**Hand-over note: puller for railway and plant workshops**

The customer's fitters take gears, bearings, couplings and pulleys off shafts, in the shop and at the trackside. They want a self-centring, three-jaw hydraulic gear puller that works from the hand pumps they already own. We expect to sell 1,000 a year.

**The work**
- Parts from 100 to 480 mm outside diameter, on shafts of 50 mm and up with centre holes.
- The shaft's end may stand up to 240 mm from the back of the part.
- The tightest parts need 170 kN to move. Where there is room for only two opposite jaws, 110 kN is enough.
- The ram must travel at least 100 mm at each push. Some fits are tight to the end, so the tool must be able to push the shaft right out of the part.
- The fitter sets the jaws by hand, all together, and they must stay as set when the tool is lifted.

**The pump**
- 700 bar, limited by its own relief valve, with 350 cm³ of usable oil.
- One hose, so the ram must go back by itself, in any attitude, when the valve is opened.
- The hose takes a quick coupler whose tool half has a 3/8-18 NPT male thread. Turning the tool on the shaft must not twist the hose.

**Handling and life**
- Two fitters carry it: 35 kg at most with everything that belongs to it.
- With its jaws closed it must go into a chest 700 mm long inside.
- Rain, grit and old grease, from -10 to 50 °C.
- 3,000 pulls at full pump pressure without a crack.

The designer's answer:

## What 700 bar does to three jaws

A 55 mm bore gives 166 kN at 700 bar and misses the 170 kN. A 60 mm bore gives 2,827 mm² × 70 MPa = 198 kN. Seals and spring leave about 195 kN of it. I round that to a rating of 20 t, which is 196 kN, or 65.3 kN a jaw. The pump can always reach that, so the steel must be sized for it; the pivot bolts are not yet. With two jaws the limit is 130 kN, at 460 bar.

Two cases load the jaws differently:

- **Small work, arms parallel.** The toe pulls 63 mm inside the arm's line: 65.3 kN × 63 mm = 4.1 kNm, which tries to splay the arm.
- **Large work, arms open.** The part's edge bears on the toe's sloping face and the links push instead of pull. The pivot then carries up to 122 kN, by estimate.

## Choices that fix the layout

| Question | Taken | Weighed | Why it loses |
|---|---|---|---|
| Pushing the shaft out | 111 mm stroke, plug-in bar and spacer | One 300 mm stroke | About 800 mm long, 850 cm³ of oil |
| Setting the jaws | Ring nut, collar and links | Arms set one by one | Nothing centres them |
| Link shape | Bent | Straight | 10 mm between link and nut for fingers, against 31 mm |
| Hook | Bolted to the arm | One piece with it | A cracked hook scraps the whole arm |

The cylinder is also the frame. A crosshead screws onto its rear end, and the nut runs on a Tr80 × 4 thread outside it. Crosshead and collar have a fourth station opposite one arm, for two-jaw work.

## Closing three arms with one nut

The arms pivot 103 mm from the axis. The toe's tip lies 444 mm along the arm and 63 mm inside its line, so its radius is 103 + 444 sin a - 63 cos a. That gives 80 mm between toes with parallel arms and 541 mm at 30°. The collar moves 38 mm between these, or 9.5 turns. The lead angle is 0.9°, so the thread locks itself.

With parallel arms the link pair has a 41 mm lever about the pivot and pulls with 4.1 kNm / 41 mm = 100 kN. Three pairs press the collar on the nut with 294 kN. Four turns of thread, 2 mm deep, bear this at 150 MPa.

On large work the collar is pushed away from the nut. A flange on its sleeve then pulls on a two-piece retainer screwed into the nut. I estimate 135 kN with the part's edge on the middle of the toes, and 255 kN if work sticks there with the arms fully open.

## Arms, hooks and their pins

The arm is 40 × 18 mm. Beside the 18 mm link hole, bending gives 940 MPa and tension 165 MPa. Steel tempered to a 900 MPa yield would bend, so arms, hooks and links are 42CrMo4 at 45 HRC, with a yield near 1,300 MPa.

One bolt can't stop the hook turning outward. The outer 24 mm of the arm's end runs on as a tongue, and a ledge in the hook bears on it with 4.1 kNm / 64 mm = 64 kN. A stop plate covers the joint, 0.5 mm clear of the hook.

Pivot bolts have 16.9 mm shoulders and link bolts 17.9 mm, all hardened like the arms. Their nuts tighten on the shoulder and leave the joint free. The link bolts' heads and nuts, 21 mm across flats, cover the 18 mm holes by 1.5 mm all round; with 16.9 mm shoulders these bolts could bend if work sticks on the toes.

## Reaching past the toes

Measured from the crosshead's rear face, the toes are at 469 mm at most. The bare ram pushes from 169 to 280 mm, the bar from 279 to 390, and spacer and bar together from 379 to 490. The bar is 40 mm across, so it follows a 50 mm shaft through its part. A sprung point finds the centre hole. A wire ring on each spigot holds bar and spacer in their sockets.

## Oil in, ram back

A bronze-filled PTFE ring over an O-ring seals the piston, and a back-up ring closes the gap behind it. Guide rings keep steel off steel, and a wiper keeps grit from entering along the ram.

The return spring has a rate of 1.55 N/mm. Compressed by 107 mm with the ram home, it gives 166 N; at full stroke it gives 338 N.

The coupler screws into a swivel body whose spindle turns in a stem in the cylinder's base. A nut on the spindle's inner end holds the oil's thrust of 7.9 kN.

## Materials and processes at 1,000 a year

| Pieces | Material | Process and what it asks |
|---|---|---|
| Cylinder | 42CrMo4, tempered | Rough turn and bore, quench and temper, finish turn, hone bore, nickel plate; thread reliefs, run-out at the bore's foot |
| Ram | 42CrMo4 | Turn, induction harden, grind, chrome |
| Gland | 42CrMo4 | Turn, drill, harden, nickel plate |
| Crosshead, collar | 42CrMo4 | Profile-cut blanks, machine, harden, phosphate; round inside corners |
| Nut, retainer | 42CrMo4 | Turn from tube, harden, phosphate; both halves from one ring |
| Arms | 42CrMo4 | Saw flat bar, mill, drill, harden, zinc flake |
| Hooks (3,000) | 42CrMo4 | Drop forge, machine, harden, zinc flake; parting on the middle plane |
| Links (6,000) | 42CrMo4 | Laser cut, finish holes, harden, zinc flake |
| Pivot and link bolts | 42CrMo4 | Turn from hexagon bar, harden, phosphate; thread relief |
| Bar, spacer, point | 42CrMo4 | Turn, drill, blacken; bar and point hardened |
| Stem, swivel body | 42CrMo4 | Turn, mill spanner flats |
| Swivel nut, stop plates | C45 | Hexagon and flat bar, phosphate |
| Springs, detent rings | Spring steel | Coil or bend |

Seals, guide rings, coupler plug, dust cap, hook bolts and their nuts, locknuts and screws are bought.

## Order of assembly

1. Dress the piston and slide it in; add the spring and the gland.
2. Screw on the crosshead up to its shoulder and lock it with a brass-tipped screw.
3. Lay the retainer halves behind the collar's flange, screw the nut over them and run the set onto the cylinder.
4. Join swivel and stem on the bench, screw them in, and fit coupler and cap.
5. Bolt on each arm, its links and its hook, then the stop plate.
6. Fill the bar with point, spring and screw, spring a wire ring onto bar and spacer, and plug the bar in.

## Verdicts, and where it is thin

| Target | Verdict |
|---|---|
| 170 kN | Not met on wide work: the force is there, about 195 kN after friction by estimate, but at full pressure the pivot bolts pass yield; thicker ones are needed, then a proof test |
| 110 kN on two jaws | Not met: 130 kN at 460 bar is force enough, but the fitter must watch the pressure on a gauge at the pump, and that is no safeguard; pivot bolts as above |
| Parts 100 to 480 mm | Met for size: toes set from 80 to 541 mm; at 480 mm, only for rims up to about 75 mm thick, and the buyer must be asked whether any are thicker |
| Shaft end 240 mm from the part's back | Met: 268 mm fully open, 296 mm with parallel arms |
| 100 mm a push | Met: 111 mm |
| Shaft pushed right out; 50 mm shafts | Met: 490 mm against 469; 40 mm bar |
| Jaws set together and staying set | Met: one nut, 0.9° lead |
| 350 cm³ of oil | Met: 314 cm³ |
| Ram returns in any attitude | To be tested: 166 N against an estimated 120 N of drag and weight |
| Coupler thread; no hose twist | Thread met; turning under full pressure to be tested |
| 35 kg | Met by estimate: about 29.6 kg with the spacer, which leaves 5.4 kg for thicker pivot bolts and the parts round them; to be weighed |
| 700 mm chest | Met: under 620 mm |
| Rain, grit, -10 to 50 °C | To be tested, once the gland's air holes have a filter |
| 3,000 full pulls | Not met: pivot bolts pass yield on wide work, hook bolts come within 4% of it on small work, and two-jaw work lacks its limit; the hook's fork should last about 30,000 in the worst pose without friction, by estimate; to be tested |

Of these weak spots I accept only the cylinder wall and the weight. The others stay open, and the first two could break a jaw:

- **Two jaws.** At 700 bar each takes 98 kN and its arm 1.5 × 1,105 = 1,660 MPa, past yield. The tool itself must hold two-jaw work to 460 bar, with no spring-loaded valve in the ram's way back: the return spring's spare 46 N make only 0.16 bar on the piston, less than most check valves need to open. The return is to be tested with the limit fitted.
- **Pivot bolt.** The plain pin sum at 122 kN is 61 kN × 10.55 mm / 474 mm³ = 1,360 MPa, above yield. At 170 kN of pull it is 1,180 MPa. Real contact should shorten the lever; a proof test must show it. If work sticks on the toes with the arms fully open, each pivot carries 150 kN forward and 110 kN outward, 186 kN together, and its bolt bends: 93 kN × 10.55 mm / 474 mm³ = 2,070 MPa. A 20.9 mm shoulder would bring the 1,360 MPa down to 718 MPa and the 2,070 MPa to 1,095 MPa, but the crosshead's forks and the arm's heel must grow round it, which adds weight.
- **Link bolt.** If work sticks like that, each pair of links pushes with about 140 kN. The link bolt then takes 70 kN × 9.6 mm / 563 mm³ = 1,190 MPa, only 8% below yield. Inside their bend the links reach 1.15 × 70 kN × 22.4 mm / 1,602 mm³ + 226 MPa = 1,350 MPa, past yield. Both must be thicker, or the arms open less.
- **Hook bolt.** With parallel arms the toe's pull and the ledge's force add up to 92 kN on it: 46 kN × 9.55 mm / 482 mm³ = 910 MPa, against 940 MPa yield for class 10.9. It must be stronger or thicker.
- **Hook fork.** Its inner corners have a radius of 6 mm, and the arm's end is chamfered to clear them. With 2 mm they might crack after about 5,000 pulls, and fatigue scatters too widely for that to assure 3,000. Reckoned as a stepped bar, the fork's stress factor falls from 2.5 to 1.75. If life grows only with the fifth power of that fall, it comes to 5,000 × (2.5 / 1.75)⁵ = 30,000 pulls. It is still the first place to crack-test in service.
- **Cylinder wall.** Hoop stress is 361 MPa in the crosshead's thread relief, just under 2.5 times below yield.
- **Return spring.** It stays only 4.6 mm from solid at full stroke, less than good spring practice leaves, and its wire then carries about 1,000 MPa of shear. Wire, coils and room must be worked out anew.
- **Bolt heads.** Pivot bolts have 18 mm hexagons over 17 mm holes, so they hold mostly by their corners. The thicker bolts need larger heads and nuts.

- **Vents.** The return spring's end coil lies over the gland's two air holes, so the air must leak past it. The gland's rear face needs a groove to lead it past the coil, and the holes a filter, as they draw in rain and grit; neither is in the model yet. This is to be tested together with the ram's return.
- **Weight.** It is no one-person lift.

## Open points

The model that follows lacks these changes, and each holds up its release:

- thicker pivot bolts: the crosshead's forks and the arm's heel round them have to be worked out
- two-jaw pressure limit: the valve, its place and the way two-jaw work sets it have to be worked out
- link bolts, links, hook bolts and return spring: new sizes, as above
- gland: groove and filter for the air holes

design.py (build123d, millimetres) builds the pieces and their assembly, and ends with product, the parts list, where each made piece names the folder of its shop programs. Its other words: bodies: what moves as one, the first standing still; joins: how the copies of a body hold; joints: a tree, each at 0 in the pose drawn; holds_by: the pair that keeps a setting, or hand, or load; flexible: thin and springy; stops: copies that meet at the end of a range; loops: pins that close a linkage; springs: their two ends; order: each copy with the way it comes from, and how far; show: about six seconds of the product at work; stands: false if it is held, hung or bolted down; comes_out: pulls right out; beside: lies by the product; bends: pressed aside as the other moves; yearly: how many are made in a year; spec: the ratings, loads, sizes and flows of such a product; lead: screwed in along its way. Part 1 of 2:

FILE: design.py
"""Three-jaw self-centring hydraulic puller, 20 t at 700 bar, for a separate pump."""
from math import atan2, cos, degrees, hypot, pi, radians, sin, sqrt, tan

from build123d import *


# Round pieces are built along z, with z = 0 at the crosshead's rear face; profiles are (radius, z).
JAWS = (0, 120, 240)
STATIONS = (*JAWS, 300)  # the fourth takes an arm for two-jaw work, at two thirds of the rating
RATED_PULL, RATED_BAR = 196000, 700  # the relief valve that limits them is in the pump
POSE, WIDEST = 7, 30  # the arms' angle to the axis, as drawn and fully open

# Cylinder
THREAD_D, PITCH, THREAD_DEPTH, FLANK = 80, 4, 2.25, 15  # ISO 2904 Tr80 x 4
MOUTH, RELIEF_D = 169, 75
BORE, FLOOR, SUMP_D, STROKE = 60, -10, 50, 111
FOOT_D, FOOT_R, FOOT_L = 60.6, 4, 4.5  # the bore ends in a rounded relief, where the hone runs out
SHOULDER_T, THREAD_START = 8, 58
SHUT_D, SHUT_T = 86, 2  # a flange stops the collar with the arms parallel, 80 mm between the toes, so that the bar passes them
SEAT_D, SEAT_PITCH, SEAT_RELIEF = 76, 2, 5  # M76 x 2 for the crosshead
SEAT_ROOT, SEAT_ROOT_R = 73, 1.5  # its relief is rounded, as the shoulder beside it takes the whole pull
BASE, BASE_D, BASE_RIM = -28, 42, -15
STEM_THREAD, STEM_DEPTH, OILWAY = 20, 13, 4.5  # M20 x 1.5 for the inlet stem
FACE_BORE, FACE_CORD, SPOT_D, SPOT_DEPTH = 20, 2, 24, 1.5  # an O-ring lies in the spot face, under the stem's shoulder

# Gland, ram and return spring
GLAND_D, PIN_D, PIN_R, PIN_ANGLE = 64, 3, 27.5, 130  # with two holes for a pin spanner
GLAND_T, FINE_PITCH = 14, 1.5
PIN_DEPTH, VENT_D = 4, 1.5  # the holes go on as vents to the spring's room
WIPER_D, WIPER_W, WIPER_AT = 49.8, 3.7, MOUTH - 5
RAM_D, RAM_PLAY = 45, 0.2
PISTON_T, STOP_D, HOLLOW_D, HOLLOW = 17, 49.5, 27, FLOOR + 17
RECESS_D, RECESS = 20, FLOOR + 3  # room in the piston for the swivel's nut
GUIDE_T, GUIDE_W, PISTON_GUIDE, GLAND_GUIDE = 1.55, 5.6, FLOOR + 2.8, MOUTH - 11.8
SEAL_ROOT, SEAL_GROOVE, SEAL_AT = 49, 4.2, FLOOR + 9.2  # ISO 7425-1 groove section for a PTFE seal, which drags about 60 N
SEAL_T, SEAL_W, SEAL_BORE, SEAL_CORD = 2.5, 4, 48.7, 3.55  # the PTFE ring, and the O-ring under it
STEP_D, STEP_AT = 56, SEAL_AT + SEAL_GROOVE  # a scarf-cut back-up ring lies in a step behind the seal and shuts the gap to the bore
RAM_VENT_D, RAM_VENT_AT = 3, 25  # lets the air under the bar out to the spring's room
SPRING_D, SPRING_WIRE, SPRING_COILS, SPRING_FREE = 57.6, 3.6, 7, 255  # 165 N with the ram home; with its ground ends it stays 4.6 from solid at full stroke
PISTON, GLAND = FLOOR + PISTON_T, MOUTH - GLAND_T
RAM_STOP = GLAND - STROKE

# Extension bar, spacer bar and centre point
BAR_D, BAR_L, POINT_D, POINT_OUT = 40, 110, 6, 5
SPACER_L, SPACER_BORE = 100, 18  # plugs in between ram and bar, so that the stroke ends beyond the toes
SPACER_LIES = (50, 200, BAR_D / 2)  # beside the puller
SOCKET_D, SPIGOT_L, GRIP_ROOT, GRIP_GROOVE = 28, 32, 24.5, 2
# An open wire ring on each spigot springs into a groove in the socket. It is drawn free, 0.2 into the groove's ramp,
# where it draws the bar onto its shoulder; a pull of 50 to 65 N takes the bar out
DETENT_D, DETENT_WIRE, DETENT_ARC, CATCH_RAMP, CATCH_END = 29, 1.7, 335, 30, 1.5
CHAMBER_D, POINT_GUIDE, POINT_HEAD, PLUG_SCREW = 14, 12, 10, 16
POINT_SPRING_D, POINT_SPRING_WIRE, POINT_SPRING_COILS, POINT_SPRING_FREE = 13, 2, 30, 124  # 80 N with the point out
TIP, SPIGOT = MOUTH + BAR_L, MOUTH - SPIGOT_L
POINT_SEAT, GRIP_AT = TIP - POINT_GUIDE, SPIGOT + 4
POINT_BACK = POINT_SEAT - POINT_HEAD
DETENT_AT, RAMP_AT = GRIP_AT + DETENT_WIRE / 2, GRIP_AT + CATCH_END - (DETENT_D - SOCKET_D) / 2 / tan(radians(CATCH_RAMP))

# Crosshead
HEAD_T, HUB_R, FORK_R, FORK_W, FLANK_R, NOTCH_R = 42, 56, 120, 42, 30, 12
PIVOT_X, PIVOT_R = HEAD_T / 2, 103
SET_SCREW, SET_SCREW_L, SET_SCREW_AT = 8, 12, 180
PIN_PLAY, SIDE_PLAY = 0.1, 0.1

# Arm, link, hook and stop plate: x along the arm, y outward, z across
ARM_W = 40
ARM_T, HEEL, LINK_AT, HOOK_AT = 18, 19, 215, 300
LINK_W, LINK_T, LINK_STRAIGHT, LINK_R, LINK_BEND = 31, 10, 109, 80, 55
HOOK_T, HOOK_ROOT, HOOK_SLOT, SLOT_R = 38, 23, 60, 6  # the fork's corners are the hook's weakest place in fatigue
# The outer part of the arm's nose runs on as a tongue. A ledge in the hook bears on it and keeps the hook from turning out,
# with up to 65 kN; the stop plate covers it, stands clear of the hook and takes none of the pull
TONGUE_L, TONGUE_CORNER, TONGUE_RELIEF, LEDGE_AT, LEDGE_R, PLATE_GAP = 8, 3, 10, -4, 3.5, 0.5
BEND_AT, BACK_R, THROAT_R, NOSE_R, ROOT_R = 62, 148, 170, 22, 3.5
# A pair of links pulls with 100 kN when the arms are parallel. Opened past the rake, the toe meets the work's edge with its face:
# the pull then runs nearly along the arm, and the pair pushes with about 50 kN
TOE_TIP, TOE_LAND, TOE_RAKE, TOE_BACK = (144, -63), 14, 12, 31
POCKET_FROM, POCKET_RAMP, POCKET_TO, POCKET_DEPTH, POCKET_R, FLANGE = 70, 112, 138, 6, 4, 8
PLATE_L, PLATE_W, PLATE_T, PLATE_AT = 36, 50, 12, 50
PLATE_TAPPED, PLATE_DRILLED, EDGE_BREAK = 16, 21, 0.3
FORK_DEPTH, FORK_ROOT_R, STOP_CORNER = 25.5, 4, 0.5  # the floor under the pivot; its rear slopes, and stops the open arm's heel
LINK_EYE = (-LINK_STRAIGHT - LINK_R * sin(radians(LINK_BEND)), -LINK_R * (1 - cos(radians(LINK_BEND))))
HOOK_BACK, SHOULDER = ARM_W / 2 - PLATE_GAP, HOOK_AT + HOOK_SLOT - SIDE_PLAY
RELIEF_AT = (SHOULDER - 2, LEDGE_AT + 1 - TONGUE_RELIEF / 2)

# Collar and adjusting nut
COLLAR_D, COLLAR_T, LUG_HOLE_R, LUG_R, LUG_CORNER = 102, 35, 69, 82, 8
LUG_FILLET = 3.5  # left by the cutter
NUT_D, NUT_T, NUT_GROOVE = 105, 33, 0.5
COLLAR_BORE, SLEEVE_BORE = THREAD_D + 0.15, THREAD_D + 0.6  # the sleeve widens to its tip, and stays clear of the crests under load
# The collar's sleeve ends in a thrust flange. A retainer in two halves lies behind it and is screwed into the nut, up to a shoulder;
# it holds the collar when the links push, with 135 kN on the toes' faces and up to 255 kN if the work sticks on them
SLEEVE_D, SLEEVE_L, THRUST_D, GROOVE_R = 89, 14, 94, 0.5  # the sleeve turns, greased, in retainer and nut
RETAINER_D, RETAINER_T, RETAINER_RELIEF = 97, 8.3, 2.3  # M97 x 1.5
RETAINER_GAP = 3  # pins in two holes of the sleeve reach into the gaps, and hold the halves while the nut is tightened
THREAD_PLAY, SLEEVE_PLAY, END_PLAY = 0.2, 0.2, 0.1

# Swivel inlet: the body's spindle turns in the stem, and a nut on its inner end takes the oil's thrust
SWIVEL_D, SWIVEL_REAR, SWIVEL_FRONT = 27, -71, -52
PLUG_D, PLUG_L, PLUG_HEX, PLUG_HEX_L, PLUG_RIBS = 11, 39, 17, 4, (-11, -21, -30)
FLATS, FLATS_L, STEM_FLATS = 24, 10, BASE - 12.5  # for spanners, on stem and body
PORT_MAJOR, PORT_CORE, NPT_PITCH, NPT_TAPER = 17.05, 14.9, 1.411, 1 / 16  # ASME B1.20.1 3/8-18 NPT coupler port, sizes at its mouth
PORT_DEPTH, PORT_TAPPED, PORT_BORED = 10.5, 13, 16
PORT_THREAD = PORT_MAJOR - PORT_TAPPED * NPT_TAPER  # the port is bored and threaded on the taper; its thread is drawn plain at the small end's size
JOURNAL_D, JOURNAL_L, SPINDLE_D, SWIVEL_PLAY = 18, 16, 12, 0.06
NOSE_BORE, NOSE_CORD, NOSE_ROOT, NOSE_GROOVE, BACKUP_T = 9, 1.8, 9.1, 4, 1.5  # the spindle's seal
KEEPER_THREAD, KEEPER_PITCH, KEEPER_L, KEEPER_HEX = 10, 1, 6.5, 15  # the nut passes through the cylinder's port
NECK_D, NECK_L = 17.8, 3  # the stem's thread relief
CAP_D, CAP_L, CAP_DROP, CAP_AT, EYE_D, STRAP_W, STRAP_T = 15, 23, 38, -107, 19, 3, 1.5
EYE_AT = SWIVEL_REAR - PLUG_HEX_L - STRAP_T
STEM_REAR, STEM_END, JOURNAL = SWIVEL_FRONT + END_PLAY, BASE + STEM_DEPTH, SWIVEL_FRONT + JOURNAL_L
NOSE_SEAL, KEEPER = STEM_END - 8, STEM_END + END_PLAY  # the nut is tightened on the spindle's shoulder, which leaves the swivel free

# Hexagon fasteners: across flats, head height, nut height
HEXAGON = {8: (13, 5.3, 8), 12: (18, 7.5, 10.8), 14: (21, 8.8, 12.8), 16: (24, 10, 14.8)}
LOCKNUT = {12: 12, 14: 14.1}  # the locknuts are higher
PLATE_SCREW, PLATE_SCREW_L = 8, 25
HOOK_BOLT, HOOK_BOLT_L, HOOK_PIN, HOOK_PIN_L = 16, 55, 17, 34  # DIN 610 fit bolt: its plain shank lies in both shear planes
# Shoulder bolts: the nut is tightened on the shoulder, which leaves the pivot free
PIVOT_BOLT, PIVOT_BOLT_L, PIVOT_HOLE = 12, 58, 17
LINK_BOLT, LINK_BOLT_L, LINK_HOLE = 14, 56, 18
COARSE, BOLT_RELIEF = {12: 1.75, 14: 2, 16: 2}, 3
LINK_FACE = ARM_T / 2 + SIDE_PLAY + LINK_T
PIVOT_GRIP, LINK_GRIP, HOOK_HOLE = FORK_W + 2 * END_PLAY, 2 * (LINK_FACE + END_PLAY), HOOK_PIN + PIN_PLAY


def linkage(angle):
    """The link bolt's place on an arm at that angle, and the collar bolt's place along the axis."""
    x, r = PIVOT_X + LINK_AT * cos(radians(angle)), PIVOT_R + LINK_AT * sin(radians(angle))
    return x, r, x - sqrt(hypot(*LINK_EYE) ** 2 - (r - LUG_HOLE_R) ** 2)


LINK_X, LINK_Y, COLLAR_X = linkage(POSE)
LINK_ANGLE = degrees(atan2(LINK_Y - LUG_HOLE_R, LINK_X - COLLAR_X) - atan2(-LINK_EYE[1], -LINK_EYE[0]))
COLLAR = COLLAR_X - COLLAR_T / 2
NUT_FACE = COLLAR_T + END_PLAY
RETAINER_SEAT = NUT_FACE + RETAINER_T
THRUST_AT = RETAINER_SEAT + END_PLAY
ARM_EYES = ((0, PIVOT_HOLE), (LINK_AT, LINK_HOLE), (HOOK_AT, HOOK_HOLE))
AXIS_Z = (PIVOT_R + (HOOK_AT + PLATE_AT + PLATE_L / 2) * sin(radians(POSE)) + (ARM_W / 2 + PLATE_T) * cos(radians(POSE))) / 2 + PLATE_W / 2 * cos(radians(30))

CYLINDER_OUTSIDE = [
    (BASE_D / 2, BASE), (SEAT_D / 2 - 1.5, BASE_RIM), (SEAT_D / 2, BASE_RIM + 1.5),
    (SEAT_D / 2, HEAD_T), (SHUT_D / 2, HEAD_T), (SHUT_D / 2, HEAD_T + SHUT_T),
    (THREAD_D / 2, HEAD_T + SHUT_T), (THREAD_D / 2, HEAD_T + SHOULDER_T), (RELIEF_D / 2, HEAD_T + SHOULDER_T), (RELIEF_D / 2, THREAD_START),
    (THREAD_D / 2, THREAD_START), (THREAD_D / 2, MOUTH - 2.5), (RELIEF_D / 2, MOUTH)]
CYLINDER_INSIDE = [
    (GLAND_D / 2, MOUTH), (GLAND_D / 2, GLAND + 3), (GLAND_D / 2 + 0.2, GLAND + 3), (GLAND_D / 2 + 0.2, GLAND),
    (BORE / 2 + 0.6, GLAND), (BORE / 2, GLAND - 2), (BORE / 2, FLOOR + FOOT_L + 1), (FOOT_D / 2, FLOOR + FOOT_L),
    (FOOT_D / 2, FLOOR), (SUMP_D / 2, FLOOR), (SUMP_D / 2, FLOOR - 0.5),
    (STEM_THREAD / 2, FLOOR - 0.5), (STEM_THREAD / 2, BASE + SPOT_DEPTH), (SPOT_D / 2, BASE + SPOT_DEPTH), (SPOT_D / 2, BASE)]
RAM_OUTSIDE = [
    (BORE / 2 - FOOT_R, FLOOR), ((BORE - RAM_PLAY) / 2, PISTON_GUIDE - 0.3), ((BORE - RAM_PLAY) / 2, PISTON), (STOP_D / 2, PISTON),
    (STOP_D / 2, RAM_STOP), (RAM_D / 2, RAM_STOP), (RAM_D / 2, MOUTH - 1), (RAM_D / 2 - 0.4, MOUTH)]
RAM_SOCKET = [(SOCKET_D / 2 + 1, MOUTH), (SOCKET_D / 2, MOUTH - 3), (SOCKET_D / 2, SPIGOT - 2), (HOLLOW_D / 2, SPIGOT - 2), (HOLLOW_D / 2, HOLLOW)]
RAM_CATCH = [(SOCKET_D / 2, RAMP_AT - GRIP_GROOVE), (DETENT_D / 2, RAMP_AT - GRIP_GROOVE), (DETENT_D / 2, RAMP_AT), (SOCKET_D / 2, GRIP_AT + CATCH_END)]
GLAND_OUTSIDE = [(GLAND_D / 2 - 0.9, GLAND), (GLAND_D / 2, GLAND + 0.9), (GLAND_D / 2, MOUTH - 0.5), (GLAND_D / 2 - 0.5, MOUTH)]
GLAND_INSIDE = [((RAM_D + RAM_PLAY) / 2 + 0.4, MOUTH), ((RAM_D + RAM_PLAY) / 2, MOUTH - 0.4), ((RAM_D + RAM_PLAY) / 2, GLAND + 0.4), ((RAM_D + RAM_PLAY) / 2 + 0.4, GLAND)]
SPIGOT_OUTSIDE = [(SOCKET_D / 2 - 1, SPIGOT), (SOCKET_D / 2 - 0.1, SPIGOT + 2), (SOCKET_D / 2 - 0.1, MOUTH), (BAR_D / 2, MOUTH)]
BAR_OUTSIDE = [*SPIGOT_OUTSIDE, (BAR_D / 2, TIP - 0.5), (BAR_D / 2 - 0.5, TIP)]
SPACER_OUTSIDE = [*SPIGOT_OUTSIDE, (BAR_D / 2, MOUTH + SPACER_L - 0.5), (BAR_D / 2 - 0.5, MOUTH + SPACER_L)]
SPACER_SOCKET = [(r, z + SPACER_L) for r, z in RAM_SOCKET[:3]]
SPACER_CATCH = [(r, z + SPACER_L) for r, z in RAM_CATCH]
POINT_OUTSIDE = [
    (CHAMBER_D / 2 - 0.7, POINT_BACK), (CHAMBER_D / 2 - 0.2, POINT_BACK + 0.5), (CHAMBER_D / 2 - 0.2, POINT_SEAT), (POINT_D / 2 - 0.1, POINT_SEAT),
    (POINT_D / 2 - 0.1, TIP), (0.3, TIP + POINT_OUT)]
SLEEVE_OUTSIDE = [(THRUST_D / 2 - 0.6, COLLAR_T + SLEEVE_L), ((THRUST_D - SLEEVE_PLAY) / 2, COLLAR_T + SLEEVE_L - 0.5), ((THRUST_D - SLEEVE_PLAY) / 2, COLLAR_T)]
SLEEVE_INSIDE = [(SLEEVE_BORE / 2, COLLAR_T + SLEEVE_L), (COLLAR_BORE / 2, COLLAR_T)]
RETAINER_OUTSIDE = [(RETAINER_D / 2 - 0.8, NUT_FACE), (RETAINER_D / 2, NUT_FACE + 0.8), (RETAINER_D / 2, RETAINER_SEAT - 0.8), (RETAINER_D / 2 - 0.8, RETAINER_SEAT)]
RETAINER_INSIDE = [(SLEEVE_D / 2 + GROOVE_R, RETAINER_SEAT), (SLEEVE_D / 2, RETAINER_SEAT - GROOVE_R), (SLEEVE_D / 2, NUT_FACE + GROOVE_R), (SLEEVE_D / 2 + GROOVE_R, NUT_FACE)]
NUT_OUTSIDE = [(NUT_D / 2 - 0.8, NUT_FACE), (NUT_D / 2, NUT_FACE + 0.8), (NUT_D / 2, NUT_FACE + NUT_T - 0.8), (NUT_D / 2 - 0.8, NUT_FACE + NUT_T)]
NUT_INSIDE = [
    (THREAD_D / 2 + 0.5, NUT_FACE + NUT_T), ((THREAD_D - PITCH) / 2, NUT_FACE + NUT_T - 1.5), ((THREAD_D - PITCH) / 2, NUT_FACE + SLEEVE_L + 1.5),
    (THREAD_D / 2 + 0.5, NUT_FACE + SLEEVE_L), (THRUST_D / 2, NUT_FACE + SLEEVE_L), (THRUST_D / 2, RETAINER_SEAT - 1), (RETAINER_D / 2, RETAINER_SEAT - 1), (RETAINER_D / 2, NUT_FACE)]
NUT_RELIEF_D = RETAINER_D + 0.4
NUT_GROOVES = [NUT_FACE + NUT_T * k / 3 for k in (1, 2)]
STEM_OUTSIDE = [
    (SWIVEL_D / 2 - 0.3, STEM_REAR), (SWIVEL_D / 2, STEM_REAR + 0.3), (SWIVEL_D / 2, BASE - 0.3), (SWIVEL_D / 2 - 0.3, BASE),
    (STEM_THREAD / 2, BASE), (STEM_THREAD / 2, STEM_END - 1), (STEM_THREAD / 2 - 1, STEM_END)]
STEM_INSIDE = [
    (SPINDLE_D / 2, STEM_END), (SPINDLE_D / 2, JOURNAL + 2.5), (SPINDLE_D / 2 + 0.7, JOURNAL + 0.5), (JOURNAL_D / 2, JOURNAL + 0.5),
    (JOURNAL_D / 2, STEM_REAR + 0.5), (JOURNAL_D / 2 + 0.5, STEM_REAR)]
SWIVEL_OUTSIDE = [
    (SWIVEL_D / 2 - 1, SWIVEL_REAR), (SWIVEL_D / 2, SWIVEL_REAR + 1), (SWIVEL_D / 2, SWIVEL_FRONT - 0.3), (SWIVEL_D / 2 - 0.3, SWIVEL_FRONT),
    ((JOURNAL_D - SWIVEL_PLAY) / 2, SWIVEL_FRONT), ((JOURNAL_D - SWIVEL_PLAY) / 2, JOURNAL - 0.5), (JOURNAL_D / 2 - 0.5, JOURNAL),
    ((SPINDLE_D - SWIVEL_PLAY) / 2, JOURNAL), ((SPINDLE_D - SWIVEL_PLAY) / 2, KEEPER), (KEEPER_THREAD / 2, KEEPER),
    (KEEPER_THREAD / 2, KEEPER + KEEPER_L - 0.6), (KEEPER_THREAD / 2 - 0.6, KEEPER + KEEPER_L)]
PORT_CONE = [(PORT_CORE / 2, SWIVEL_REAR), ((PORT_CORE - PORT_BORED * NPT_TAPER) / 2, SWIVEL_REAR + PORT_BORED)]
KEEPER_RELIEF = (KEEPER_THREAD - 1.5 * KEEPER_PITCH, KEEPER_THREAD, KEEPER, 1.6 * KEEPER_PITCH)


def bolt_shank(d, length, hole, grip):
    """A shoulder bolt from under its head: the shoulder, then the thread."""
    return [((hole - PIN_PLAY) / 2, 0), ((hole - PIN_PLAY) / 2, 0.3 - grip), ((hole - PIN_PLAY) / 2 - 0.3, -grip), (d / 2, -grip), (d / 2, 1 - length), (d / 2 - 1, -length)]


def section(points):
    """The face of a closed (radius, z) profile, to revolve."""
    return Face(Wire.make_polygon([(r, 0, z) for r, z in points]))


def to_axis(points, r=0):
    """The profile closed on the axis, or on a bore of radius r."""
    return [(r, points[0][1]), *points, (r, points[-1][1])]

def band(d1, d2, z, width):
    """The section of a ring or groove between two diameters."""
    return section([(d1 / 2, z), (d2 / 2, z), (d2 / 2, z + width), (d1 / 2, z + width)])


def rounded_band(d1, d2, z, width, radius=GROOVE_R):
    """The section of a loaded groove."""
    sharp = band(d1, d2, z, width)
    return sharp.fillet_2d(radius, sharp.vertices())


def groove_width(r, side):
    """The width of the Tr groove at radius r: side 1 on the cylinder, -1 in the nut."""
    return PITCH / 2 + side * 2 * (r - THREAD_D / 2 + PITCH / 4) * tan(radians(FLANK)) + (THREAD_PLAY if side < 0 else 0)


def thread_turn(side):
    """One turn of the Tr groove, from z = 0."""
    crest = (THREAD_D if side > 0 else THREAD_D - PITCH) / 2
    top, root = crest + side * 0.3, crest - side * THREAD_DEPTH
    with BuildPart() as turn:
        with BuildLine():
            Helix(PITCH, PITCH, crest)
        sweep(section([(r, way * groove_width(r, side) / 2) for r, way in ((top, -1), (root, -1), (root, 1), (top, 1))]), is_frenet=True)
    return turn.part

def make_cylinder():
    groove = thread_turn(1)
    with BuildPart() as cylinder:
        revolve(section(CYLINDER_OUTSIDE + CYLINDER_INSIDE), Axis.Z)
        fillet(edges().filter_by(GeomType.CIRCLE).sort_by_distance((FOOT_D / 2, 0, FLOOR))[0], FOOT_R)
        revolve(rounded_band(SEAT_ROOT, SHUT_D, HEAD_T - SEAT_RELIEF, SEAT_RELIEF, SEAT_ROOT_R), Axis.Z, mode=Mode.SUBTRACT)
        with Locations([(0, 0, z) for z in range(THREAD_START - PITCH, MOUTH + PITCH, PITCH)]):
            add(groove, mode=Mode.SUBTRACT)
    return cylinder.part


def make_ram():
    with BuildPart() as ram:
        revolve(section(to_axis(RAM_OUTSIDE + RAM_SOCKET)), Axis.Z)
        revolve(band(BORE - 2 * GUIDE_T, BORE, PISTON_GUIDE, GUIDE_W), Axis.Z, mode=Mode.SUBTRACT)
        revolve(band(SEAL_ROOT, BORE, SEAL_AT, SEAL_GROOVE), Axis.Z, mode=Mode.SUBTRACT)
        revolve(band(STEP_D, BORE, STEP_AT, BACKUP_T), Axis.Z, mode=Mode.SUBTRACT)
        revolve(band(0, RECESS_D, FLOOR, RECESS - FLOOR), Axis.Z, mode=Mode.SUBTRACT)
        revolve(section(RAM_CATCH), Axis.Z, mode=Mode.SUBTRACT)
        with Locations(Pos(STOP_D / 2, 0, RAM_VENT_AT) * Rot(0, 90, 0)):
            Hole(RAM_VENT_D / 2, STOP_D / 2)
    return ram.part


def make_gland():
    with BuildPart() as gland:
        revolve(section(GLAND_OUTSIDE + GLAND_INSIDE), Axis.Z)
        revolve(band(RAM_D, RAM_D + 2 * GUIDE_T, GLAND_GUIDE, GUIDE_W), Axis.Z, mode=Mode.SUBTRACT)
        revolve(band(RAM_D, WIPER_D, WIPER_AT, WIPER_W), Axis.Z, mode=Mode.SUBTRACT)
        with Locations((0, 0, MOUTH)), PolarLocations(PIN_R, 2, PIN_ANGLE):
            Hole(PIN_D / 2, PIN_DEPTH)
        with Locations((0, 0, MOUTH - PIN_DEPTH)), PolarLocations(PIN_R, 2, PIN_ANGLE):
            CounterSinkHole(VENT_D / 2, PIN_D / 2, GLAND_T, 118)
    return gland.part


def make_extension_bar():
    with BuildPart() as bar:
        revolve(section(to_axis(BAR_OUTSIDE, POINT_D / 2)), Axis.Z)
        revolve(band(0, CHAMBER_D, SPIGOT, POINT_SEAT - SPIGOT), Axis.Z, mode=Mode.SUBTRACT)
        revolve(band(0, PLUG_SCREW, SPIGOT, PLUG_SCREW + 2), Axis.Z, mode=Mode.SUBTRACT)
        revolve(band(GRIP_ROOT, SOCKET_D, GRIP_AT, GRIP_GROOVE), Axis.Z, mode=Mode.SUBTRACT)
    return bar.part


def make_spacer_bar():
    with BuildPart() as spacer:
        revolve(section(to_axis(SPACER_OUTSIDE + SPACER_SOCKET, SPACER_BORE / 2)), Axis.Z)
        revolve(band(GRIP_ROOT, SOCKET_D, GRIP_AT, GRIP_GROOVE), Axis.Z, mode=Mode.SUBTRACT)
        revolve(section(SPACER_CATCH), Axis.Z, mode=Mode.SUBTRACT)
    return spacer.part


def make_detent_ring():
    with BuildPart() as ring:
        with BuildSketch(Plane.XZ), Locations(((DETENT_D - DETENT_WIRE) / 2, 0)):
            Circle(DETENT_WIRE / 2)
        revolve(axis=Axis.Z, revolution_arc=DETENT_ARC)
    return ring.part


def make_centre_point():
    with BuildPart() as point:
        revolve(section(to_axis(POINT_OUTSIDE)), Axis.Z)
    return point.part


def crosshead_outline():
    with BuildSketch() as outline:
        Circle(HUB_R)
        with Locations([Rot(0, 0, a) for a in STATIONS]):
            Rectangle(FORK_R, FORK_W, align=(Align.MIN, Align.CENTER))
        for start, end, radius in ((JAWS[0], JAWS[2], FLANK_R), (JAWS[2], 360, NOTCH_R)):
            fillet([v for v in vertices() if hypot(v.X, v.Y) < HUB_R + 1 and start < degrees(atan2(v.Y, v.X)) % 360 < end], radius)
    return outline.sketch


def make_crosshead():
    outline = crosshead_outline()
    with BuildPart() as head:
        extrude(outline, HEAD_T)
        for slope, depth, corner in ((0, FORK_DEPTH, FORK_ROOT_R), (WIDEST, ARM_W / 2, STOP_CORNER)):
            with BuildSketch(*[Rot(0, 0, a) * Pos(PIVOT_R, 0, PIVOT_X) * Rot(0, slope, 0) * Pos(-depth, 0) for a in STATIONS]):
                RectangleRounded(FORK_R, ARM_T + 2 * SIDE_PLAY, corner, align=(Align.MIN, Align.CENTER))
            extrude(amount=HEAD_T, both=True, mode=Mode.SUBTRACT)
        Hole(SEAT_D / 2)
        with Locations([Rot(0, 0, a) * Pos(PIVOT_R, 0, PIVOT_X) * Rot(90, 0, 0) for a in STATIONS]):
            Cylinder(PIVOT_HOLE / 2, FORK_W, mode=Mode.SUBTRACT)
        with Locations(Rot(0, 0, SET_SCREW_AT) * Pos(HUB_R, 0, HEAD_T / 2) * Rot(0, 90, 0)):
            Hole(SET_SCREW / 2, HUB_R / 2)
    return head.part


def collar_outline():
    with BuildSketch() as outline:
        Circle(COLLAR_D / 2)
        with Locations([Rot(0, 0, a) for a in STATIONS]):
            Rectangle(LUG_R, ARM_T, align=(Align.MIN, Align.CENTER))
        fillet(vertices().filter_by(lambda v: hypot(v.X, v.Y) < COLLAR_D / 2 + 1 and abs(v.Y) > 1), LUG_FILLET)
    return outline.sketch


def make_collar():
    outline = collar_outline()
    with BuildPart() as collar:
        extrude(outline, COLLAR_T)
        fillet(edges().filter_by(Plane.XY).filter_by(lambda e: hypot(e.center().X, e.center().Y) > LUG_R - 1), LUG_CORNER)
        revolve(section(SLEEVE_OUTSIDE + SLEEVE_INSIDE[::-1]), Axis.Z)
        revolve(rounded_band(SLEEVE_D - SLEEVE_PLAY, COLLAR_D, COLLAR_T, THRUST_AT - COLLAR_T), Axis.Z, mode=Mode.SUBTRACT)
        Hole(COLLAR_BORE / 2)
        with Locations(Pos(0, 0, NUT_FACE + RETAINER_T / 2) * Rot(90, 0, 0)):
            Hole(RETAINER_GAP / 2)
        with Locations([Rot(0, 0, a) * Pos(LUG_HOLE_R, 0, COLLAR_T / 2) * Rot(90, 0, 0) for a in STATIONS]):
            Cylinder(LINK_HOLE / 2, ARM_T + 2, mode=Mode.SUBTRACT)
    return collar.part


def make_adjusting_nut():
    groove = thread_turn(-1)
    with BuildPart() as nut:
        revolve(section(NUT_OUTSIDE + NUT_INSIDE), Axis.Z)
        revolve(rounded_band(SLEEVE_D, NUT_RELIEF_D, RETAINER_SEAT - RETAINER_RELIEF, RETAINER_RELIEF), Axis.Z, mode=Mode.SUBTRACT)
        with Locations([(0, 0, z) for z in NUT_GROOVES]):
            Torus(NUT_D / 2, NUT_GROOVE, mode=Mode.SUBTRACT)
        with Locations([(0, 0, z) for z in range(COLLAR_T + 2 * PITCH, COLLAR_T + NUT_T + PITCH, PITCH)]):
            add(groove, mode=Mode.SUBTRACT)
    return nut.part


def make_retainer_half():
    with BuildPart() as half:
        revolve(section(RETAINER_OUTSIDE + RETAINER_INSIDE), Axis.Z)
        split(bisect_by=Plane.YZ.offset(RETAINER_GAP / 2))
    return half.part


def make_arm():
    with BuildPart() as arm:
        for y, nose, corner in ((-ARM_W / 2, SHOULDER, SLOT_R), (LEDGE_AT, SHOULDER + TONGUE_L, TONGUE_CORNER)):
            with BuildSketch(Plane.XZ.offset(-y)):
                with Locations((-HEEL, 0)):
                    Rectangle(HEEL + nose, ARM_T, align=(Align.MIN, Align.CENTER))
                chamfer(vertices().group_by(Axis.X)[-1], corner)
            extrude(amount=y - ARM_W / 2)
        chamfer(edges().filter_by(Axis.X).filter_by(lambda e: e.length > HOOK_AT), EDGE_BREAK)
        for x, d in ARM_EYES:
            with Locations((x, 0)):
                Hole(d / 2)
        with Locations(RELIEF_AT):
            Hole(TONGUE_RELIEF / 2)
        with Locations(Pos(HOOK_AT + PLATE_AT, ARM_W / 2) * Rot(-90, 0, 0)):
            Hole(PLATE_SCREW / 2, PLATE_DRILLED)
    return arm.part


def link_outline():
    with BuildSketch() as outline:
        with BuildLine():
            straight = Line((0, 0), (-LINK_STRAIGHT, 0))
            JernArc(straight @ 1, straight % 1, LINK_R, LINK_BEND)
            offset(amount=LINK_W / 2)
        make_face()
    return outline.sketch


def make_link():
    outline = link_outline()
    with BuildPart() as link:
        extrude(outline, LINK_T, dir=(0, 0, 1))
        with Locations((0, 0), LINK_EYE):
            Hole(LINK_HOLE / 2)
    return link.part


def hook_outline():
    land = Vector(TOE_TIP) + Vector(TOE_LAND, 0).rotate(Axis.Z, -TOE_RAKE)
    with BuildSketch() as outline:
        with BuildLine():
            top = Line((-HOOK_ROOT, HOOK_BACK), (BEND_AT, HOOK_BACK))
            under = Line((-HOOK_ROOT, -ARM_W / 2), (BEND_AT, -ARM_W / 2))
            back = JernArc(top @ 1, (1, 0), BACK_R, -60, mode=Mode.PRIVATE)
            throat = JernArc(under @ 1, (1, 0), THROAT_R, -60, mode=Mode.PRIVATE)
            face = IntersectingLine(TOE_TIP, Vector(0, 1).rotate(Axis.Z, -TOE_RAKE), throat)
            nose = IntersectingLine(land, Vector(0, 1).rotate(Axis.Z, -TOE_BACK), back)
            TangentArc(top @ 1, nose @ 1, tangent=(1, 0))
            TangentArc(under @ 1, face @ 1, tangent=(1, 0))
            Line(TOE_TIP, land)
            Line(top @ 0, under @ 0)
        make_face()
        fillet(vertices().sort_by_distance(nose @ 1)[0], NOSE_R)
        fillet(vertices().sort_by_distance(face @ 1)[0], ROOT_R)
    return outline.sketch


def hook_pocket():
    """The forged hollow in the hook's upper side, carried on above its face."""
    top, floor, rim = HOOK_T / 2, HOOK_T / 2 - POCKET_DEPTH, BACK_R - FLANGE
    with BuildPart() as pocket:
        with BuildSketch(Plane.XZ):
            with BuildLine():
                FilletPolyline((POCKET_FROM - 4, top), (POCKET_FROM, top), (POCKET_FROM + POCKET_DEPTH, floor), (POCKET_RAMP, floor), radius=POCKET_R)
                TangentArc((POCKET_RAMP, floor), (POCKET_TO, top), tangent=(1, 0))
                Polyline((POCKET_TO, top), (POCKET_TO + 6, top + 3), (POCKET_FROM - 7, top + 3), (POCKET_FROM - 4, top))
            make_face()
        extrude(amount=2 * ARM_W, both=True)
        with BuildSketch(Plane.XZ.shift_origin((BEND_AT, 0, 0)).offset(BACK_R - HOOK_BACK)):
            Polygon((0, floor), (rim - 1, floor), (rim + 0.7, top + 4), (0, top + 4), align=None)
            fillet(vertices().sort_by_distance((rim, floor))[0], POCKET_R)
        revolve(axis=Axis((BEND_AT, HOOK_BACK - BACK_R, 0), (0, 0, 1)), mode=Mode.INTERSECT)
    return pocket.part


def make_hook():
    outline, pocket = hook_outline(), hook_pocket()
    with BuildPart() as hook:
        extrude(outline, HOOK_T / 2, both=True)
        add([pocket, pocket.mirror(Plane.XY)], mode=Mode.SUBTRACT)
        with BuildSketch(Plane.XZ):
            RectangleRounded(2 * HOOK_SLOT, ARM_T + 2 * SIDE_PLAY, SLOT_R)
        extrude(amount=ARM_W, both=True, mode=Mode.SUBTRACT)
        with BuildSketch(Plane.XZ.offset(-LEDGE_AT)):
            RectangleRounded(2 * (HOOK_SLOT + TONGUE_L), ARM_T + 2 * SIDE_PLAY, LEDGE_R)
        extrude(amount=-ARM_W, mode=Mode.SUBTRACT)
        Hole(HOOK_HOLE / 2)
    return hook.part


def make_stop_plate():
    with BuildPart() as plate:
        Box(PLATE_L, PLATE_W, PLATE_T, align=(Align.CENTER, Align.CENTER, Align.MIN))
        Hole((PLATE_SCREW + 1) / 2)
    return plate.part


def spanner_flats(z):
    with BuildPart() as cuts:
        with Locations((0, 0, z)), PolarLocations(FLATS / 2, 2):
            Box(SWIVEL_D, SWIVEL_D, FLATS_L, align=(Align.MIN, Align.CENTER, Align.MIN))
    return cuts.part


def make_inlet_stem():
    flats = spanner_flats(STEM_FLATS)
    with BuildPart() as stem:
        revolve(section(STEM_OUTSIDE + STEM_INSIDE), Axis.Z)
        revolve(band(NECK_D, STEM_THREAD, BASE, NECK_L), Axis.Z, mode=Mode.SUBTRACT)
        add(flats, mode=Mode.SUBTRACT)
    return stem.part

def make_swivel_body():
    flats = spanner_flats(SWIVEL_REAR)
    with BuildPart() as body:
        revolve(section(to_axis(SWIVEL_OUTSIDE, OILWAY / 2)), Axis.Z)
        revolve(band(NOSE_ROOT, SPINDLE_D, NOSE_SEAL, NOSE_GROOVE), Axis.Z, mode=Mode.SUBTRACT)
        revolve(band(*KEEPER_RELIEF), Axis.Z, mode=Mode.SUBTRACT)
        revolve(section(to_axis(PORT_CONE)), Axis.Z, mode=Mode.SUBTRACT)
        revolve(band(0, PORT_THREAD, SWIVEL_REAR, PORT_TAPPED), Axis.Z, mode=Mode.SUBTRACT)
        add(flats, mode=Mode.SUBTRACT)
    return body.part

def make_swivel_nut():
    blank = hexagon(KEEPER_HEX, KEEPER_L)
    with BuildPart() as nut:
        add(blank)
        Hole(KEEPER_THREAD / 2)
    return nut.part


def make_ring(inner, outer, length, arc=357):
    """A split back-up or guide ring; all round, a PTFE ring or the room that a coil spring takes."""
    with BuildPart() as ring:
        revolve(band(inner, outer, 0, length), Axis.Z, arc)
    return ring.part


def make_return_spring():
    return make_ring(SPRING_D - 2 * SPRING_WIRE, SPRING_D, GLAND - PISTON, 360)


def make_point_spring():
    return make_ring(POINT_SPRING_D - 2 * POINT_SPRING_WIRE, POINT_SPRING_D, POINT_BACK - SPIGOT - PLUG_SCREW, 360)


def make_o_ring(bore, cord):
    with BuildPart() as ring:
        Torus((bore + cord) / 2, cord / 2)
    return ring.part


def hexagon_ends(flats, height):
    """The turned profile that chamfers a hexagon's corners."""
    rim = flats / sqrt(3) + 0.1
    cut = (rim - flats / 2) * tan(radians(30))
    return [(flats / 2, 0), (rim, cut), (rim, height - cut), (flats / 2, height)]


def hexagon(flats, height):
    with BuildPart() as head:
        with BuildSketch():
            RegularPolygon(flats / 2, 6, major_radius=False)
        extrude(amount=height)
        revolve(section(to_axis(hexagon_ends(flats, height))), Axis.Z, mode=Mode.INTERSECT)
    return head.part


def make_bolt(d, length, pin=None, pin_length=None):
    """A fit bolt has a ground shank, the pin, that is thicker than its thread."""
    head = hexagon(*HEXAGON[d][:2])
    with BuildPart() as bolt:
        add(head)
        revolve(section(to_axis([(d / 2, 0), (d / 2, 0.6 - length), (d / 2 - 0.6, -length)])), Axis.Z)
        if pin:
            revolve(band(0, pin, 0, -pin_length), Axis.Z)
    return bolt.part


def shoulder_bolt(d, length, hole, grip):
    head = hexagon(*HEXAGON[d][:2])
    with BuildPart() as bolt:
        add(head)
        revolve(section(to_axis(bolt_shank(d, length, hole, grip))), Axis.Z)
        revolve(band(d - 1.5 * COARSE[d], d, -grip, -BOLT_RELIEF), Axis.Z, mode=Mode.SUBTRACT)
    return bolt.part


def make_pivot_bolt():
    return shoulder_bolt(PIVOT_BOLT, PIVOT_BOLT_L, PIVOT_HOLE, PIVOT_GRIP)


def make_link_bolt():
    return shoulder_bolt(LINK_BOLT, LINK_BOLT_L, LINK_HOLE, LINK_GRIP)


def make_nut(d, height):
    blank = hexagon(HEXAGON[d][0], height)
    with BuildPart() as nut:
        add(blank)
        Hole(d / 2)
    return nut.part


def make_set_screw(d, length):
    with BuildPart() as screw:
        revolve(section(to_axis([(d / 2, 0), (d / 2, 0.6 - length), (d / 2 - 0.6, -length)])), Axis.Z)
        with BuildSketch():
            RegularPolygon(d / 4, 6, major_radius=False)
        extrude(amount=-0.4 * d, mode=Mode.SUBTRACT)
    return screw.part


def make_coupler_plug():
    """From the swivel's rear face: the thread toward +z, the ribbed nipple toward -z."""
    r = PLUG_D / 2
    with BuildPart() as plug:
        revolve(section(to_axis([(PORT_THREAD / 2, PORT_DEPTH), (PORT_THREAD / 2, 0), (r, 0), (r, 1 - PLUG_L), (r - 1, -PLUG_L)], OILWAY / 2)), Axis.Z)
        for z in PLUG_RIBS:
            revolve(section([(r, z), (r + 1, z + 1), (r + 1, z + 3.5), (r, z + 4.5)]), Axis.Z)
        with BuildSketch():
            RegularPolygon(PLUG_HEX / 2, 6, major_radius=False)
        extrude(amount=-PLUG_HEX_L)
        Hole(OILWAY / 2)
    return plug.part


def make_dust_cap():
    """The eye is stretched round the plug; the strap leaves it at the side and hangs toward -x."""
    r, middle, side = CAP_D / 2, CAP_AT + CAP_L * 0.6, EYE_D / 2 - 1
    cup = [(0, 2), (2, 2), (2, 0), (4, 0), (4, 7), (6, 7), (6, 11), (r, 12), (r, CAP_L), (PLUG_D / 2, CAP_L), (PLUG_D / 2, 13), (0, 13)]
    with BuildPart() as cap:
        with BuildSketch(Plane.XZ.offset(-side)):
            with BuildLine():
                bend = TangentArc((0, EYE_AT + STRAP_T / 2), (-CAP_DROP / 2, middle), tangent=(-0.1, -1))
                TangentArc(bend @ 1, (r - CAP_DROP - 1, middle), tangent=bend % 1)
                offset(amount=STRAP_T / 2 - 0.1)
            make_face()
        extrude(amount=STRAP_W / 2, both=True)
        revolve(band(PLUG_D - 0.4, EYE_D, EYE_AT, STRAP_T), Axis.Z)
        revolve(Pos(-CAP_DROP, side, CAP_AT) * section(cup), Axis((-CAP_DROP, side, 0), (0, 0, 1)))
    return cap.part


AXIS = Location(Plane((0, 0, AXIS_Z), x_dir=(0, 0, 1), z_dir=(1, 0, 0)))
PLANES = [Pos(0, 0, AXIS_Z) * Rot(a + 90, 0, 0) for a in JAWS]
ARMS = [p * Pos(PIVOT_X, PIVOT_R) * Rot(0, 0, POSE) for p in PLANES]
HOOKS = [p * Pos(HOOK_AT, 0) for p in ARMS]
LINKS = [p * Pos(LINK_X, LINK_Y) * Rot(0, 0, LINK_ANGLE) for p in PLANES]
EYES = [p * Pos(*eye) for p in LINKS for eye in ((0, 0), LINK_EYE)]
PLATES = [p * Pos(PLATE_AT, ARM_W / 2) * Rot(-90, 0, 0) for p in HOOKS]
SPACER = Pos(SPACER_LIES) * Rot(0, 90, 0) * Pos(0, 0, -MOUTH)
FLIP = Rot(180, 0, 0)
HOOK_BOLTS = [HOOKS[0] * FLIP, *HOOKS[1:]]
NUT_TURN = (COLLAR + COLLAR_T - THREAD_START - PITCH / 2) / PITCH * 360  # puts the nut's thread in step with the cylinder's


def along(z):
    return AXIS * Pos(0, 0, z)


if __name__ == "__main__":
    arm, link, hook, plate = make_arm(), make_link(), make_hook(), make_stop_plate()
    assembly = Compound(children=[
        AXIS * make_cylinder(),  # Cylinder-1
        AXIS * make_crosshead(),  # Crosshead-1
        AXIS * Rot(0, 0, SET_SCREW_AT) * Pos(SEAT_D / 2 + SET_SCREW_L, 0, HEAD_T / 2) * Rot(0, 90, 0) * make_set_screw(SET_SCREW, SET_SCREW_L),  # Set screw-1
        AXIS * make_gland(),  # Gland-1
        along(GLAND_GUIDE) * make_ring(RAM_D + 0.05, RAM_D + 2 * GUIDE_T, GUIDE_W),  # Gland guide ring-1
        along(WIPER_AT) * make_ring(RAM_D, WIPER_D, WIPER_W, 360),  # Rod wiper-1
        AXIS * make_ram(),  # Ram-1
        along(PISTON_GUIDE) * make_ring(BORE - 2 * GUIDE_T, BORE - 0.05, GUIDE_W),  # Piston guide ring-1
        along(SEAL_AT + SEAL_GROOVE - SEAL_W) * make_ring(BORE - 2 * SEAL_T, BORE, SEAL_W, 360),  # Piston seal-1
        along(SEAL_AT + SEAL_GROOVE / 2) * make_o_ring(SEAL_BORE, SEAL_CORD),  # Piston O-ring-1
        along(STEP_AT) * make_ring(STEP_D, BORE, BACKUP_T),  # Piston back-up ring-1
        along(PISTON) * make_return_spring(),  # Return spring-1
        AXIS * make_extension_bar(),  # Extension bar-1
        along(DETENT_AT) * make_detent_ring(),  # Detent ring-1
        SPACER * make_spacer_bar(),  # Spacer bar-1
        SPACER * Pos(0, 0, DETENT_AT) * make_detent_ring(),  # Detent ring-2
        AXIS * make_centre_point(),  # Centre point-1
        along(SPIGOT + PLUG_SCREW) * make_point_spring(),  # Point spring-1
        along(SPIGOT) * FLIP * make_set_screw(PLUG_SCREW, PLUG_SCREW),  # Point screw-1
        along(COLLAR) * make_collar(),  # Collar-1
        along(COLLAR) * Rot(0, 0, NUT_TURN) * make_adjusting_nut(),  # Adjusting nut-1
        *[along(COLLAR) * Rot(0, 0, a) * make_retainer_half() for a in (0, 180)],  # Retainer half
        AXIS * make_inlet_stem(),  # Inlet stem-1
        along(BASE + SPOT_DEPTH / 2) * make_o_ring(FACE_BORE, FACE_CORD),  # Port O-ring-1
        along(NOSE_SEAL + (NOSE_GROOVE + BACKUP_T) / 2) * make_o_ring(NOSE_BORE, NOSE_CORD),  # Swivel O-ring-1
        along(NOSE_SEAL) * make_ring(NOSE_ROOT, SPINDLE_D - 0.05, BACKUP_T),  # Swivel back-up ring-1
        AXIS * make_swivel_body(),  # Swivel body-1
        along(KEEPER) * make_swivel_nut(),  # Swivel nut-1
        along(SWIVEL_REAR) * make_coupler_plug(),  # Coupler plug-1
        AXIS * make_dust_cap(),  # Dust cap-1
        *[p * arm for p in ARMS],  # Arm
        *[p * hook for p in HOOKS],  # Hook
        *[p * Pos(0, 0, z) * link for p in LINKS for z in (-LINK_FACE, LINK_FACE - LINK_T)],  # Link
        *[p * plate for p in PLATES],  # Stop plate
        *[p * Pos(0, 0, PLATE_T) * make_bolt(PLATE_SCREW, PLATE_SCREW_L) for p in PLATES],  # Plate screw
        *[p * Pos(0, 0, FORK_W / 2) * make_pivot_bolt() for p in ARMS],  # Pivot bolt
        *[p * FLIP * Pos(0, 0, PIVOT_GRIP - FORK_W / 2) * make_nut(PIVOT_BOLT, LOCKNUT[PIVOT_BOLT]) for p in ARMS],  # Pivot nut
        *[p * Pos(0, 0, LINK_FACE) * make_link_bolt() for p in EYES],  # Link bolt
        *[p * FLIP * Pos(0, 0, LINK_GRIP - LINK_FACE) * make_nut(LINK_BOLT, LOCKNUT[LINK_BOLT]) for p in EYES],  # Link nut
        *[p * Pos(0, 0, HOOK_T / 2) * make_bolt(HOOK_BOLT, HOOK_BOLT_L, HOOK_PIN, HOOK_PIN_L) for p in HOOK_BOLTS],  # Hook bolt
        *[p * FLIP * Pos(0, 0, HOOK_T / 2) * make_nut(HOOK_BOLT, HEXAGON[HOOK_BOLT][2]) for p in HOOK_BOLTS],  # Hook nut
    ])


def spot(place):
    return list(place.position)


def way(place, axis=(0, 0, 1)):
    return list((place * Pos(*axis)).position - place.position)


def made(folder, material, finish, *threads):
    return {"folder": folder, "material": material, "finish": finish, "threads": list(threads)}


def thread(male, d, pitch, start, end):
    return {"male": male, "d": d, "pitch": pitch, "from": [0, 0, start], "to": [0, 0, end]}


def npt(male, mouth, depth):
    return {**thread(male, PORT_THREAD, NPT_PITCH, mouth, mouth + depth), "taper": "1:16"}


def put(copies, source, travel):
    return {"put": [copies] if isinstance(copies, str) else copies, "from": source, "travel": travel}


FRONT, REAR = [1, 0, 0], [-1, 0, 0]
CRMO, C45, DARK, MATT = "alloy steel 42CrMo4", "steel C45", "blackened steel", "zinc steel"
OPEN_TURN = (linkage(WIDEST)[2] - COLLAR_X) / PITCH * 360
SHUT_TURN = (HEAD_T + SHUT_T - COLLAR) / PITCH * 360

jaw_steps = []
for k in range(3):
    n, side, back, out = k + 1, way(ARMS[k]), way(ARMS[k] * FLIP), way(PLATES[k])
    jaw_steps += [
        put(f"Arm-{n}", out, 60), put(f"Pivot bolt-{n}", side, 60), put(f"Pivot nut-{n}", back, 20),
        put(f"Link-{2 * n}", side, 30), put([f"Link bolt-{2 * n - 1}", f"Link bolt-{2 * n}"], side, 60),
        put(f"Link-{2 * n - 1}", back, 30), put(f"Link nut-{2 * n - 1}", back, 20), put(f"Link nut-{2 * n}", back, 20),
        put(f"Hook-{n}", way(ARMS[k], (1, 0, 0)), 100), put(f"Hook bolt-{n}", way(HOOK_BOLTS[k]), 60), put(f"Hook nut-{n}", way(HOOK_BOLTS[k] * FLIP), 20),
        put(f"Stop plate-{n}", out, 20), put(f"Plate screw-{n}", out, 35)]

product = {
    "name": "Three-jaw hydraulic puller, 20 t",
    "yearly": 1000,
    "pieces": {
        "Cylinder": made("cylinder", CRMO, "nickel", thread(True, SEAT_D, SEAT_PITCH, BASE_RIM, HEAD_T - SEAT_RELIEF),
                         thread(False, GLAND_D, FINE_PITCH, MOUTH, GLAND + 3), thread(False, STEM_THREAD, FINE_PITCH, BASE + SPOT_DEPTH, FLOOR - 0.5)),
        "Crosshead": made("crosshead", CRMO, DARK, thread(False, SEAT_D, SEAT_PITCH, 0, HEAD_T)),
        "Gland": made("gland", CRMO, "nickel", thread(True, GLAND_D, FINE_PITCH, GLAND, MOUTH)),
        "Ram": made("ram", CRMO, "chrome"),
        "Return spring": made("return_spring", "spring steel", DARK),
        "Extension bar": made("extension_bar", CRMO, DARK),
        "Spacer bar": made("spacer_bar", CRMO, DARK),
        "Detent ring": {**made("detent_ring", "spring steel", DARK), "flexible": True},
        "Centre point": made("centre_point", CRMO, DARK),
        "Point spring": made("point_spring", "spring steel", DARK),
        "Collar": made("collar", CRMO, DARK),
        "Adjusting nut": made("adjusting_nut", CRMO, DARK, thread(False, RETAINER_D, FINE_PITCH, NUT_FACE, RETAINER_SEAT - RETAINER_RELIEF)),
        "Retainer half": made("retainer_half", CRMO, DARK, thread(True, RETAINER_D, FINE_PITCH, RETAINER_SEAT, NUT_FACE)),
        "Inlet stem": made("inlet_stem", CRMO, DARK, thread(True, STEM_THREAD, FINE_PITCH, STEM_END, BASE + NECK_L)),
        "Swivel body": made("swivel_body", CRMO, DARK, thread(True, KEEPER_THREAD, KEEPER_PITCH, KEEPER + KEEPER_L, KEEPER), npt(False, SWIVEL_REAR, PORT_TAPPED)),
        "Swivel nut": made("swivel_nut", C45, DARK, thread(False, KEEPER_THREAD, KEEPER_PITCH, 0, KEEPER_L)),
        "Arm": made("arm", CRMO, MATT),
        "Hook": made("hook", CRMO, MATT),
        "Link": made("link", CRMO, MATT),
        "Stop plate": made("stop_plate", C45, DARK),
        "Pivot bolt": made("pivot_bolt", CRMO, DARK, thread(True, PIVOT_BOLT, COARSE[PIVOT_BOLT], -PIVOT_BOLT_L, -PIVOT_GRIP - BOLT_RELIEF)),
        "Link bolt": made("link_bolt", CRMO, DARK, thread(True, LINK_BOLT, COARSE[LINK_BOLT], -LINK_BOLT_L, -LINK_GRIP - BOLT_RELIEF)),
        "Set screw": {"bought": "brass-tipped grub screw M8 x 12", "material": C45, "finish": DARK, "threads": [thread(True, SET_SCREW, 1.25, 0, -SET_SCREW_L)]},
        "Point screw": {"bought": "ISO4026 M16x16", "finish": DARK},
        "Plate screw": {"bought": "ISO4017 M8x25", "finish": DARK},
        "Pivot nut": {"bought": "self-locking all-metal locknut ISO 7042 M12, class 10", "material": CRMO, "finish": DARK, "threads": [thread(False, PIVOT_BOLT, COARSE[PIVOT_BOLT], 0, LOCKNUT[PIVOT_BOLT])]},
        "Link nut": {"bought": "self-locking all-metal locknut ISO 7042 M14, class 10", "material": CRMO, "finish": DARK, "threads": [thread(False, LINK_BOLT, COARSE[LINK_BOLT], 0, LOCKNUT[LINK_BOLT])]},
        "Hook bolt": {"bought": "hexagon fit bolt DIN 610 M16x55, shank 17, class 10.9", "material": CRMO, "finish": MATT, "threads": [thread(True, HOOK_BOLT, COARSE[HOOK_BOLT], -HOOK_BOLT_L, -HOOK_PIN_L)]},
        "Hook nut": {"bought": "ISO4032 M16", "finish": MATT},
        "Piston seal": {"bought": "bronze-filled PTFE piston seal ring for a groove 60 x 49 x 4.2, 700 bar with a back-up ring", "material": "PTFE", "finish": "brown plastic", "flexible": True},
        "Piston O-ring": {"bought": "ORING 48.7x3.55", "material": "rubber NBR", "finish": "black rubber"},
        "Piston back-up ring": {"bought": "split back-up ring 56 x 60 x 1.5, scarf cut", "material": "acetal (POM)", "finish": "white plastic", "flexible": True},
        "Rod wiper": {"bought": "polyurethane wiper for a 45 rod, groove 49.8 x 3.7", "material": "TPU", "finish": "black rubber"},
        "Swivel O-ring": {"bought": "ORING 9x1.8", "material": "rubber NBR", "finish": "black rubber"},
        "Port O-ring": {"bought": "ORING 20x2", "material": "rubber NBR", "finish": "black rubber"},
        "Swivel back-up ring": {"bought": "split back-up ring 9.1 x 12 x 1.5", "material": "acetal (POM)", "finish": "white plastic", "flexible": True},
        "Piston guide ring": {"bought": "split guide ring of fabric and resin, 5.6 x 1.55 for a 60 bore", "material": "phenolic laminate", "finish": "brown plastic", "flexible": True},
        "Gland guide ring": {"bought": "split guide ring of fabric and resin, 5.6 x 1.55 for a 45 rod", "material": "phenolic laminate", "finish": "brown plastic", "flexible": True},
        "Coupler plug": {"bought": "hydraulic quick coupler plug with check valve, 3/8-18 NPT male, 700 bar", "material": CRMO, "finish": DARK,
                         "threads": [npt(True, 0, PORT_DEPTH)]},
        "Dust cap": {"bought": "tethered dust cap for the coupler plug", "material": "TPE", "finish": "black plastic"},
    },
